Hi, we need a new product for the server rack people. They drain a whole liquid cooling loop to change one unit. I want the hose half of a bayonet coupling: a plug that shuts itself when it comes off, spills no more than 0.1 ml and needs no tools. We'd sell 5,000 a year, at a factory cost of about €45. We're a turning and milling shop with a small rubber press. Our mill can index the work but can't rotate it while cutting, and one fitter does the assembly.

The coolant is water-glycol or deionised water, 15 l/min, with at most 0.3 bar lost across the plug. It works at 20 bar and has to take 60 bar without yielding, from -40 to +80 °C. Keep it within 32 mm across, 80 mm long and 200 g. Locking should take no more than 120° of turn and 100 N of push with the line empty, and mustn't twist the hose. Technicians will sometimes pull it with 3 bar left in the line. It must stay locked if a knock shoves it in by a millimetre. People need to see that it's locked, and which line is the hot one.

Both neighbours exist already. The hose has an M22x1.5 swivel nut for a 74° flare cone with a 12 mm bore, and we secure the nut with 0.8 mm lockwire. The socket has two opposite 4.5 mm pins on a body that needs a 24 mm clear bore around it. It seals on a 16 mm round nose, and its rim covers 5 mm of that nose before anything else touches. Then its fixed, flat-ended stem meets us and goes in through an 11 mm mouth. The stem's end sits 9 mm nearer to us than the pin centres. Our nose has to push the socket's own valve, which sits flush with the stem's end, back at least 8 mm; that valve starts at 23 N and gains 1.25 N per mm.

# The design

**What the socket and the pressure ask for**

Coupled, the socket seals on the 16 mm nose, so 20 bar pushes the halves apart with 201 mm² × 2 MPa = 402 N. Two valve springs at full push add about 80 N. The lock therefore has to carry about 480 N. Uncoupled, pressure acts on the 11 mm mouth: 95 mm² × 2 MPa = 190 N, pushing the valve shut.

The coolant may be deionised water, which rules out brass for wetted parts because it sheds copper. Aluminium would be lighter, but it corrodes in a mixed-metal loop. The 200 g limit leaves room for stainless 316, so all the turned wetted parts are 316.

**A front face that holds no coolant**

A cone valve seating behind the mouth is simple, but it leaves the mouth full. With a 2.6 mm long mouth that is 95 × 2.6 = 247 mm³, or 0.25 ml, which is over the spill limit. So the poppet fills the mouth and ends flush with the nose.

It seals radially with an O-ring. Two 45° shoulders on the poppet meet a cone inside the housing, so metal takes the closing load and the rubber is not crushed. A bonded rubber seal would need its own tool and another process. The cost aim favours a bought 8 x 1.5 mm O-ring in a plain groove. Stretched onto the 8.5 mm groove floor, its cord thins to about 1.46 mm and is squeezed about 14%. A 15° throat, 11.6 mm wide at its rear, leads it back into the mouth.

Both rings are EPDM. It suits glycol and water, and stays flexible at -40 °C, where common fluorocarbon grades stiffen.

**Getting 15 l/min round the poppet's head**

The narrowest place is the ring between the housing's 14 mm bore and the O-ring, which stands 11.4 mm across. That is 51 mm², so the coolant runs at 250,000 / 51 = 4.9 m/s. Allowing two velocity heads, the loss is about 0.24 bar. A 13.5 mm bore would leave 41 mm² and lose about 0.38 bar, over the limit.

The 14 mm bore leaves a nose wall of 0.97 mm. At 60 bar its hoop stress is 6 × 14 / (2 × 0.97) = 43 MPa, well under the roughly 205 MPa yield of 316.

**Why the body is in two shells**

The poppet's skirt is 13.9 mm across. It cannot enter through the 12 mm hose bore or the 11 mm mouth, so the body must come apart. I split it just ahead of the hexagon. The valve housing screws into the tail shell with an M18x0.75 thread, 5 mm engaged, until its flange meets the tail's end face. That same flange traps the locking sleeve, so no retaining ring is needed. Welding the joint would heat the rubber beside it.

A 16 x 1.5 mm O-ring seals behind the thread and keeps the thread dry. Its gland is 1.23 mm deep, a squeeze of 18%.

**Spring room within 80 mm**

The poppet needs a long, soft spring. A rate of 3 N/mm would take it from 23 N to 63.5 N at full push, and with the socket's 40 N that breaks the 100 N limit. I use 1.2 mm stainless wire, 13 active coils and 11.6 mm outside diameter, which gives 1.24 N/mm. It exerts 23 N shut, 34 N locked and 40 N at full push.

The spring sits back inside the tail, under the hose thread. Seating it at the tail's inner shoulder instead would move everything forward by 16 mm, and the plug would be 86 mm long rather than 70 mm.

**Ramp, crest and recess**

A plain L-slot would leave the hand to push the whole stroke. A ramp lets the twist do most of it. The steady part climbs at 55° and flattens in an arc, for 86° of turn in all. A 35° ramp, run to the sleeve's rim in the same way with the same arc radius, would be easier to turn but needs about 127°, beyond the limit. At the top of the steady ramp the springs push with about 65 N, so the torque is 65 N × 13.25 mm × tan(55° + 8.5° for friction), or 1.7 N m.

Each pin then passes a crest and drops 4.5 mm into a straight recess. The drop has to cover the pin's 2.25 mm radius, the crest's 0.8 mm rounding and the 1 mm knock, or the pin would ride up the rounding. At 4.5 mm the pin still bears on straight wall after 1.45 mm of push.

Locked, the poppet is about 9 mm open. At the crest it is 13.5 mm back, and it meets a stop at 15 mm. The nose is 20 mm long: 15 mm for that travel and 5 mm for the socket's rim, which covers the nose before either valve moves.

**A sleeve that turns while the hose stays still**

The sleeve turns on the tail shell. Stainless rubbing on stainless under 480 N would gall, so a phosphor bronze bush sits between them, outside the coolant. Its collar is also the thrust washer. A ball race would turn more freely, but the cost aim rules it out for a quarter turn.

The sleeve is 29 mm across. Lobes standing 2 mm off it would help the grip but make 33 mm, so the grip is a knurl. The hot line gets a red silicone band in a groove. Paint would wear under handling and cleaning.

**Making 5,000 a year**

- **Tail shell and housing:** these are turned from bar. The tail's seal bore and thread are cut in one chucking, as are the housing's guide bore, seat and mouth, so the faces that work together stay concentric. The hexagon and lockwire holes are milled.
- **Sleeve:** it is turned and knurled from tube. The slots are milled through the wall from several index positions, with flanks that lie along the pin. The flank that bears the pin is finished whole from one index, so it has no step.
- **Poppet:** it is turned and drilled, then its windows are milled from both sides.
- **Other pieces:** the bush is turned from tube, the band is pressed in a two-part mould and the spring is coiled. The O-rings are bought.

**Assembly**

1. Fit the greased body O-ring in the tail shell.
2. Put the bush and band on the sleeve, and slide the sleeve onto the tail.
3. Load the poppet with its O-ring into the housing from the rear, then the spring.
4. Apply thread locker and screw the housing home with a tubular pin spanner through the sleeve, to 8 N m.
5. Check that the sleeve turns and the poppet returns flush, then leak-test.

**Check against the brief**

- **Spill, 0.1 ml:** to be tested. The faces are flush.
- **Flow loss, 0.3 bar:** to be tested. The estimate is 0.24 bar.
- **20 bar, tight:** to be leak-tested.
- **60 bar:** to be proof-tested. Uncoupled, the poppet's shoulders have the least margin, at about 180 MPa against 205 MPa. Coupled, the lock would carry about 1.3 kN; the sleeve's stress beside its recesses under that load isn't shown, and has to be worked out before release.
- **-40 to +80 °C:** the materials suit it; sealing in the cold is to be tested. A thin cord takes the poppet ring's squeeze below 10%.
- **Coolant:** met, with 316, stainless spring wire and EPDM.
- **Size:** met, at 70 mm long and about 29.3 mm across the stretched band.
- **Mass:** met, at about 145 g (18 cm³ of steel at 8 g/cm³).
- **Socket and hose:** met. The 24 mm bore, 15.94 mm nose, M22x1.5 thread and 74° cone fit them. Locked, the nose stands about 9 mm past the stem's end, against the 8 mm asked.
- **Turn:** met, at 86° against 120°. The hose does not turn.
- **Push, 100 N:** to be tested. The springs take 80 N and seal friction comes on top. At 3 bar it rises to about 140 N, which is heavy and needs the whole hand. Part of that push comes from the deep recess. Whether technicians can manage it stays open, and the buyer has to be asked.
- **1 mm knock:** met, with 1.45 mm.
- **Visible lock:** missed. The pin shows in the open recess, but a sleeve let go on the crest or the flat just before it can stay there unlocked, so the technician has to look, and at 20 bar a knock could throw the plug off. A sharper crest would not cure this: a round pin stands level on top of any crest, and 8.5° of friction holds it for 2.25 × sin 8.5° = 0.33 mm to either side. Something has to drive the sleeve off the crest, such as a torsion spring or a sprung catch. Its torque against the friction of pins and bush, its room within 32 mm and a way to keep it from twisting the hose have to be worked out before release; the model doesn't have it.
- **Hot line, lockwire, no tools:** met, with the red band, two 1.5 mm holes and a hand-turned sleeve.
- **€45:** not costed. Bought O-rings, a plain bush and indexed slots serve it.

design.py (build123d, millimetres) builds the pieces and their assembly, and ends with product, the parts list, where each made piece names the folder of its shop programs. Its other words: bodies: what moves as one, the first standing still; joins: how the copies of a body hold; joints: a tree, each at 0 in the pose drawn; stops: copies that meet at the end of a range; springs: their two ends; order: each copy with the way it comes from, and how far; show: about six seconds of the product at work; stands: false if it is held, hung or bolted down; mounted: what a wall, door or bench holds; part_of: the larger machine; yearly: how many are made in a year; spec: the ratings, loads, sizes and flows of such a product; tools: tool points with their payload.

FILE: design.py
"""Bayonet self-sealing coolant plug, nominal bore 8, with an M22x1.5 flare tail.

Every piece is built about the plug's axis z. Places along it count from the tip of the tail's cone.
"""
from math import asin, cos, degrees, radians, sin, tan

from build123d import *


# Tail: M22x1.5-6g with a 74 degree flare cone, HB 4-3 type
flare_d, flare_pitch, flare_angle = 22, 1.5, 37
flare_from, flare_to = 8, 16.5
flare_bore, tip_d, land_d = 12, 12.8, 20
neck_d, neck_fillet = 19.7, 0.8
hex_af, hex_d, hex_from, hex_to = 26, 29, 23, 31.5
hex_round, hex_chamfer = 1.2, 30
wire_hole_d, wire_hole_off, wire_hole_z = 1.5, 12.6, 27
edge, small_edge = 0.3, 0.2

# Sleeve
length = 70
sleeve_d, sleeve_bore, rim = 29, 24, 0.4
rear_d, knurl_d, knurl_from = 25.6, 28.5, 35.5
knurl_pitch, knurl_depth, knurl_teeth, knurl_rows = 0.8, 0.3, 80, 12  # rolled at 45 degrees; drawn as flat-topped diamonds
ring_d, waist_from, waist_to = 28, 43, 48
waist_d, ring_stretch = 26, 0.3
slot_w, slot_z, recess_depth, crest_z, crest_r = 5, 52.8, 5, 55.8, 0.8
ramp_r = 15  # unrolled at mid-wall, the ramp leaves the recess in an arc
ramp_angle = 55  # and runs on to the rim as a steady helix
entry_turn = 76  # from the recess to the lead-in for the socket's two 4.5 mm pins

# Joint of the two shells, and the sleeve's bearing
shell_thread, shell_pitch, shell_relief = 18, 0.75, 1.5  # M18x0.75, over six turns: stronger than the tube that carries it
shell_floor, shell_thread_from, shell_end = 23.5, 29, 35.5
journal_d, journal_play, end_play = 20.4, 0.1, 0.1
lip_bore, collar_d, collar_t = 22.1, 23.6, 1
flange_d, flange_t = 23.4, 2.5
spanner_holes, spanner_hole_d, spanner_depth, spanner_circle = 4, 2.5, 1.5, 19.2  # blind, so the thrust face stays whole

# Seals
cord, gland_w = 1.5, 2  # 70 Shore O-rings, greased
seal_d, body_gland_d, body_gland_z = 16, 18.4, 24.5
lead, lead_angle = 0.8, 20  # lead-ins for O-rings
play, guide_play = 0.06, 0.1  # off each shaft in a seal or bush bore, and off the poppet's skirt

nose_d, nose_end, nose_lead = 16, 58, 1.2  # the nose is 5 longer than the poppet's travel: the socket seals on it before the valve lifts
stroke = 9  # the poppet's lift with the pins locked; 4.5 more takes them over the crest, and the stop lies 1.5 beyond
guide_d, mouth_d, mouth_l, seat_angle = 14, 11, 2.6, 45
throat_d, throat_angle = 11.6, 15  # eases the poppet's O-ring into the mouth
poppet_l, head_l, head_land, head_gland_d, shoulder_d = 19.5, 3.6, 0.8, 8.5, 12.8
head_ring_d = 8  # bore as sold; in its groove it is stretched 6% and squeezed 14%
passage_d, passage_depth, drill_point = 9, 11, 140
web_t, skirt_l, window_r = 2, 8, 2.5
pocket_d, pocket_depth, spring_seat, flare_bore_depth = 12, 7, 7.5, 6
pocket_lead = 0.5  # leads the spring into the tail shell
spring_d, spring_wire, spring_coils, spring_free = 11.6, 1.2, 13, 56.5  # 23 N shut, 34 N open, 40 N at the crest

hex_roll, sleeve_roll = 60, -30


def run(d0, d1, angle):
    """Length of a cone between two diameters, at this angle to the axis."""
    return abs(d1 - d0) / 2 / tan(radians(angle))


def taper(cone_l):
    """What a lead-in of this length takes off a diameter."""
    return 2 * cone_l * tan(radians(lead_angle))


poppet_from, skirt_d = nose_end - poppet_l, guide_d - guide_play
travel = poppet_from - shell_floor
crest_stroke = stroke + (slot_z + recess_depth + slot_w / 2 - crest_z)
spring_l = poppet_from + pocket_depth - spring_seat
housing_from = shell_floor + edge
flange_to = shell_end + flange_t
relief_z = shell_thread_from - shell_relief
shell_root = shell_thread - 1.5 * shell_pitch
mouth_z = nose_end - mouth_l
seat_z = mouth_z - run(mouth_d, throat_d, throat_angle)
shoulder_z = seat_z - run(throat_d, shoulder_d, seat_angle)
head_gland_z = nose_end - head_land - gland_w
bush_from, bush_to = hex_to + end_play, shell_end - end_play
sleeve_from, lip_to = bush_from + end_play, bush_to - collar_t
track_r, sleeve_wall = (sleeve_d + sleeve_bore) / 4, (sleeve_d - sleeve_bore) / 2
helix_z = slot_z + ramp_r * (1 - cos(radians(ramp_angle)))
twist = degrees((ramp_r * sin(radians(ramp_angle)) + (length - helix_z) / tan(radians(ramp_angle))) / track_r)

# Turned outlines: corners as (diameter, z), or (diameter, z, radius)
tail_flare = [
    (tip_d, 0), (land_d, run(tip_d, land_d, flare_angle)),
    (land_d, flare_from - run(land_d, flare_d, 45)), (flare_d, flare_from)]
tail_neck = [(flare_d, flare_to - run(neck_d, flare_d, 45)), (neck_d, flare_to), (neck_d, hex_from, neck_fillet)]
tail_front = [
    (hex_d, hex_to - run(rear_d, hex_d, 90 - hex_chamfer)), (rear_d, hex_to), (journal_d - journal_play, hex_to),
    (journal_d - journal_play, shell_end - small_edge), (journal_d - journal_play - 2 * small_edge, shell_end)]
tail_seal_bore = [
    (seal_d + taper(edge), relief_z), (seal_d, relief_z - edge), (seal_d, shell_floor),
    (pocket_d + 2 * pocket_lead, shell_floor), (pocket_d, shell_floor - pocket_lead)]

housing_rear = [
    (seal_d - play - taper(lead), housing_from), (seal_d - play, housing_from + lead),
    (seal_d - play, shell_thread_from - run(seal_d - play, shell_thread, 45)), (shell_thread, shell_thread_from),
    (shell_thread, shell_end), (flange_d, shell_end)]
housing_front = [
    (flange_d, flange_to - edge), (flange_d - 2 * edge, flange_to), (nose_d - play, flange_to),
    (nose_d - play, nose_end - nose_lead), (nose_d - play - taper(nose_lead), nose_end)]
housing_bore = [
    (guide_d + taper(edge), housing_from), (guide_d, housing_from + edge),
    (guide_d, seat_z - run(throat_d, guide_d, seat_angle)), (throat_d, seat_z), (mouth_d, mouth_z)]
housing_mouth = [(mouth_d + 2 * small_edge, nose_end), (mouth_d, nose_end - small_edge)]

poppet_outside = [
    (mouth_d - play - taper(edge), nose_end), (mouth_d - play, nose_end - edge), (mouth_d - play, shoulder_z),
    (shoulder_d, shoulder_z), (skirt_d, seat_z - run(throat_d, skirt_d, seat_angle))]
skirt_lead = [(skirt_d - taper(pocket_lead), poppet_from), (skirt_d, poppet_from + pocket_lead)]
skirt_mouth = [(pocket_d + taper(lead), poppet_from), (pocket_d, poppet_from + lead)]

sleeve_rear = [(rear_d, sleeve_from), (knurl_d, knurl_from), (knurl_d, waist_from), (sleeve_d, waist_to)]
sleeve_rim = [(sleeve_d, length - rim), (sleeve_d - 2 * rim, length)]
sleeve_inside = [
    (sleeve_bore + 2 * rim, length), (sleeve_bore, length - rim), (sleeve_bore, lip_to),
    (lip_bore + 2 * small_edge, lip_to), (lip_bore, lip_to - small_edge), (lip_bore, sleeve_from)]

bush_outside = [
    (lip_bore - play - taper(edge), bush_from), (lip_bore - play, bush_from + edge),
    (lip_bore - play, lip_to), (collar_d, lip_to), (collar_d, bush_to)]
bush_inside = [(journal_d + 2 * edge, bush_from), (journal_d, bush_from + edge), (journal_d, bush_to)]


def half_section(*corners):
    """Draws the half section of a turned piece."""
    Polygon(*[(d / 2, z) for d, z, *_ in corners], align=None)
    for d, z, *radius in corners:
        if radius:
            fillet(vertices().sort_by_distance((d / 2, z))[0], *radius)


def groove(d0, d1, z, width):
    """Cuts a square groove out of a half section."""
    with Locations((d0 / 2, z)):
        Rectangle((d1 - d0) / 2, width, align=Align.MIN, mode=Mode.SUBTRACT)


def make_tail_shell():
    with BuildPart() as tail:
        with BuildSketch(Plane.XZ):
            half_section(*tail_flare, *tail_neck, (hex_d, hex_from, hex_round), *tail_front,
                         (shell_thread, shell_end), (shell_thread, relief_z), *tail_seal_bore,
                         (pocket_d, spring_seat), (passage_d, spring_seat),
                         (passage_d, flare_bore_depth + run(passage_d, flare_bore, drill_point / 2)),
                         (flare_bore, flare_bore_depth), (flare_bore, 0))
            groove(seal_d, body_gland_d, body_gland_z, gland_w)
            groove(shell_thread, body_gland_d, relief_z, shell_relief)
        revolve(axis=Axis.Z)
        with BuildSketch():
            RegularPolygon(hex_af / 2, 6, major_radius=False)
        extrude(amount=shell_end, mode=Mode.INTERSECT)
        # Lockwire holes across two opposite corners
        with BuildSketch(Plane.XZ):
            with Locations((wire_hole_off, wire_hole_z), (-wire_hole_off, wire_hole_z)):
                Circle(wire_hole_d / 2)
        extrude(amount=hex_af / 2, both=True, mode=Mode.SUBTRACT)
    return tail.part


def make_valve_housing():
    with BuildPart() as housing:
        with BuildSketch(Plane.XZ):
            half_section(*housing_rear, *housing_front, *housing_mouth, *reversed(housing_bore))
            groove(shell_root, shell_thread, shell_end - shell_relief, shell_relief)
        revolve(axis=Axis.Z)
        # A tubular pin spanner tightens the housing through the sleeve
        with BuildSketch(Plane.XY.offset(flange_to)):
            with PolarLocations(spanner_circle / 2, spanner_holes):
                Circle(spanner_hole_d / 2)
        extrude(amount=-spanner_depth, mode=Mode.SUBTRACT)
    return housing.part


def poppet_window():
    """One of two windows, in x and z: it runs from skirt to head, and leaves a web whose narrow ends are the stop shoulders."""
    with BuildSketch() as window:
        with Locations((web_t / 2, poppet_from + skirt_l)):
            Rectangle((guide_d - web_t) / 2 + window_r, poppet_l - skirt_l - head_l, align=Align.MIN)
        fillet(window.vertices().group_by(Axis.X)[0], window_r)
    return window.sketch


def make_poppet():
    with BuildPart() as poppet:
        with BuildSketch(Plane.XZ):
            half_section(*poppet_outside, *reversed(skirt_lead), *skirt_mouth, (pocket_d, poppet_from + pocket_depth),
                         (passage_d, poppet_from + pocket_depth), (passage_d, poppet_from + passage_depth),
                         (0, poppet_from + passage_depth + run(0, passage_d, drill_point / 2)), (0, nose_end))
            groove(head_gland_d, mouth_d, head_gland_z, gland_w)
        revolve(axis=Axis.Z)
        with BuildSketch(Plane.XZ):
            add(poppet_window())
            mirror(about=Plane.YZ)
        extrude(amount=guide_d, both=True, mode=Mode.SUBTRACT)
    return poppet.part


def track(turn):
    """The plane across a bayonet slot, so many degrees from its recess: x along the pin, y toward the flank that bears it."""
    along = radians(turn) * track_r
    slope = asin(min(along / ramp_r, sin(radians(ramp_angle))))
    z = slot_z + ramp_r * (1 - cos(slope)) + (along - ramp_r * sin(slope)) * tan(slope)
    return Plane(Rot(0, 0, turn) * Pos(track_r, 0, z) * Rot(90 + degrees(slope), 0, 0))


def slot_recess():
    """Where a pin rests when locked, and the short rounded crest that keeps it there, as (across, z)."""
    with BuildSketch() as recess:
        with Locations((0, slot_z + recess_depth / 2)):
            SlotCenterToCenter(recess_depth, slot_w, rotation=90)
        with Locations((0, crest_z)):
            Rectangle(slot_w, 0.8 * slot_w, align=(Align.MIN, Align.MAX))
        fillet(recess.vertices().sort_by_distance((slot_w / 2, crest_z))[0], crest_r)
    return recess.sketch


def slot_entry():
    """The lead-in at a slot's mouth, as (across, z): it takes the point off the ramp's end."""
    with BuildSketch() as entry:
        with Locations((0, track(entry_turn).origin.Z)):
            Rectangle(1.2 * slot_w, 1.2 * slot_w, rotation=45, align=Align.MIN)
    return entry.sketch


def bayonet_slot():
    """One unbroken track, whose flanks lie along the pin all the way, with its recess and lead-in."""
    with BuildPart() as slot:
        for turn in range(0, round(twist) + 10, 5):
            with BuildSketch(track(turn)):
                Rectangle(2 * sleeve_wall, slot_w)
        loft()
        for turn, outline in ((0, slot_recess()), (entry_turn, slot_entry())):
            with BuildSketch(Plane.YZ.rotated((0, 0, turn))):
                add(outline)
            extrude(amount=sleeve_d)
    return slot.part


def knurl_tooth():
    """One diamond of the knurl, on the x axis; its foot is sunk into the knurl's root."""
    side, height = 0.95 * knurl_pitch, 1.1 * knurl_depth
    with BuildPart() as tooth:
        with BuildSketch(Plane.YZ.offset(knurl_d / 2 - height)):
            Rectangle(side, side, rotation=45)
        extrude(amount=height, taper=45)
    return tooth.part


def make_bayonet_sleeve():
    row = (waist_from - knurl_from) / (knurl_rows + 1)
    with BuildPart() as sleeve:
        with BuildSketch(Plane.XZ):
            half_section(*sleeve_rear, *sleeve_rim, *sleeve_inside)
            groove(waist_d, sleeve_d, waist_from, waist_to - waist_from)
            groove(knurl_d - 2 * knurl_depth, sleeve_d, knurl_from, waist_from - knurl_from)
        revolve(axis=Axis.Z)
        # Two slots half a turn apart
        with PolarLocations(0, 2):
            add(bayonet_slot(), mode=Mode.SUBTRACT)
        # Knurl: each row of diamonds stands half a tooth further round
        with Locations([Location((0, 0, knurl_from + k * row), k * 180 / knurl_teeth) for k in range(1, knurl_rows + 1)]):
            with PolarLocations(0, knurl_teeth):
                add(knurl_tooth())
    return sleeve.part


def make_id_ring():
    """The red band that marks the hot line. It is stretched into the sleeve's waist."""
    with BuildPart() as ring:
        with BuildSketch(Plane.XZ):
            half_section((waist_d - ring_stretch, waist_from), (ring_d, waist_from),
                         (ring_d, waist_to - edge - run(ring_d, sleeve_d, 45)), (sleeve_d, waist_to - edge),
                         (sleeve_d, waist_to), (waist_d - ring_stretch, waist_to))
        revolve(axis=Axis.Z)
    return ring.part


def make_sleeve_bush():
    # Floating journal bearing and thrust washer in one, captive between hexagon and flange
    with BuildPart() as bush:
        with BuildSketch(Plane.XZ):
            half_section(*bush_outside, *reversed(bush_inside))
        revolve(axis=Axis.Z)
    return bush.part


def make_valve_spring():
    with BuildPart() as spring:
        with BuildSketch():
            Circle(spring_d / 2)
            Circle(spring_d / 2 - spring_wire, mode=Mode.SUBTRACT)
        extrude(amount=spring_l)
    return spring.part


def make_o_ring(bore):
    with BuildPart() as o_ring:
        Torus((bore + cord) / 2, cord / 2)
    return o_ring.part


def on_axis(z):
    """A point of the plug's axis, as it lies."""
    return [0, z, sleeve_d / 2]


def lying(z=0, roll=0):
    return Location(on_axis(z), (-90, 0, roll))


if __name__ == "__main__":
    assembly = Compound(children=[
        lying(roll=hex_roll) * make_tail_shell(),  # Tail shell-1
        lying() * make_valve_housing(),  # Valve housing-1
        lying(roll=sleeve_roll) * make_bayonet_sleeve(),  # Bayonet sleeve-1
        lying() * make_id_ring(),  # ID ring-1
        lying() * make_sleeve_bush(),  # Sleeve bush-1
        lying() * make_poppet(),  # Poppet-1
        lying(spring_seat) * make_valve_spring(),  # Valve spring-1
        lying(head_gland_z + gland_w / 2) * make_o_ring(head_gland_d),  # Poppet O-ring-1
        lying(body_gland_z + gland_w / 2) * make_o_ring(seal_d),  # Body O-ring-1
    ])

stainless = "stainless steel 316"
bar = 20  # working pressure
front, rear = [0, 1, 0], [0, -1, 0]
shell_joint = {"d": shell_thread, "pitch": shell_pitch, "from": [0, 0, shell_thread_from]}

product = {
    "name": "Bayonet self-sealing coolant plug, 8 mm",
    "yearly": 5000,
    "part_of": "liquid cooling loop",
    "stands": False,
    "mounted": ["Tail shell-1"],  # in the swivel nut of its hose
    "pieces": {
        "Tail shell": {"folder": "tail_shell", "material": stainless, "finish": "stainless steel", "threads": [
            {"male": True, "d": flare_d, "pitch": flare_pitch, "from": [0, 0, flare_from], "to": [0, 0, flare_to]},
            {**shell_joint, "male": False, "to": [0, 0, shell_end]}]},
        "Valve housing": {"folder": "valve_housing", "material": stainless, "finish": "stainless steel", "threads": [
            {**shell_joint, "male": True, "to": [0, 0, shell_end - shell_relief]}]},
        "Bayonet sleeve": {"folder": "bayonet_sleeve", "material": stainless, "finish": "stainless steel"},
        "Poppet": {"folder": "poppet", "material": stainless, "finish": "stainless steel"},
        "Valve spring": {"folder": "valve_spring", "material": "stainless steel 304", "finish": "stainless steel"},
        "ID ring": {"folder": "id_ring", "material": "silicone", "finish": "#d4182c plastic"},
        "Sleeve bush": {"folder": "sleeve_bush", "material": "phosphor bronze", "finish": "bronze"},
        "Poppet O-ring": {"bought": f"ORING {head_ring_d}x{cord}", "material": "rubber EPDM"},
        "Body O-ring": {"bought": f"ORING {seal_d}x{cord}", "material": "rubber EPDM"},
    },
    "bodies": {
        "body": ["Tail shell-1", "Valve housing-1", "Body O-ring-1", "Valve spring-1"],
        "sleeve": ["Bayonet sleeve-1", "Sleeve bush-1", "ID ring-1"],
        "poppet": ["Poppet-1", "Poppet O-ring-1"],
    },
    "joins": [["Valve housing-1", "Tail shell-1", "glue"]],  # thread locker; the thread, tightened to 8 N m, carries the load
    "joints": [
        # Uncoupled, the sleeve turns all round; on a socket the slots limit it to 86 degrees
        {"name": "twist", "type": "hinge", "on": "body", "moves": "sleeve", "at": on_axis(lip_to), "axis": front},
        {"name": "valve", "type": "slide", "on": "body", "moves": "poppet", "at": on_axis(nose_end), "axis": rear,
         "range": [0, travel]},
    ],
    "stops": [
        {"joint": "valve", "at": 0, "between": ["Poppet-1", "Valve housing-1"]},
        {"joint": "valve", "at": travel, "between": ["Poppet-1", "Tail shell-1"]},
    ],
    "springs": [{"copy": "Valve spring-1", "from": ["body", on_axis(spring_seat)], "to": ["poppet", on_axis(spring_seat + spring_l)]}],
    "order": [
        {"put": ["Tail shell-1"]},
        {"put": ["Body O-ring-1"], "from": front, "travel": 20},  # folded through the thread into its groove
        {"group": "sleeve", "steps": [
            {"put": ["Bayonet sleeve-1"]},
            {"put": ["Sleeve bush-1"], "from": front, "travel": 42},
            {"put": ["ID ring-1"], "from": rear, "travel": 20}]},  # stretched over the knurl
        {"put": ["@sleeve"], "from": front, "travel": 20},
        {"group": "poppet", "steps": [{"put": ["Poppet-1"]}, {"put": ["Poppet O-ring-1"], "from": front, "travel": 10}]},
        {"group": "valve", "steps": [
            {"put": ["Valve housing-1"]},
            {"put": ["@poppet"], "from": rear, "travel": 35},
            {"put": ["Valve spring-1"], "from": rear, "travel": 24}]},
        {"put": ["@valve"], "from": front, "travel": 64},  # its last turns are screwed in against the spring
    ],
    "show": [
        {"move": {"twist": round(twist), "valve": crest_stroke}, "seconds": 2},
        {"move": {"valve": stroke}, "seconds": 1},
        {"move": {"valve": crest_stroke}, "seconds": 1},
        {"move": {"twist": 0, "valve": 0}, "seconds": 2},
    ],
    "spec": {
        "size": [sleeve_d, length, sleeve_d],
        "grams": 145,
        "mates": [["Tail shell-1", f"M{flare_d}x{flare_pitch}"]],
        # The sleeve is pushed in 4.5 mm against both valve springs (80 N, and 20 N a bar up to 3 bar), then twisted free
        "swap": {"pull": rear, "grip": "Bayonet sleeve-1", "release": "twist", "tools": False},
        "loop": {"of": "PG25", "lpm": 15, "bar": bar, "drop_bar": 0.2},  # Kv 2
        # The bore is nominal: the narrowest passage is the ring round the poppet's head, 51 mm2 to an 8 mm hole's 50
        "flows": [{"of": "water-glycol", "bar": bar, "in": on_axis(1), "out": on_axis(nose_end - 1),
                   "open": {"valve": stroke}, "shut": {"valve": 0}, "bore": 8}],
        "loads": [{"in": "Tail shell-1", "bar": bar}, {"in": "Valve housing-1", "bar": bar},
                  {"on": "Bayonet sleeve-1", "newtons": 480, "way": front}],  # coupled: pressure on the nose, and both valve springs
    },
}
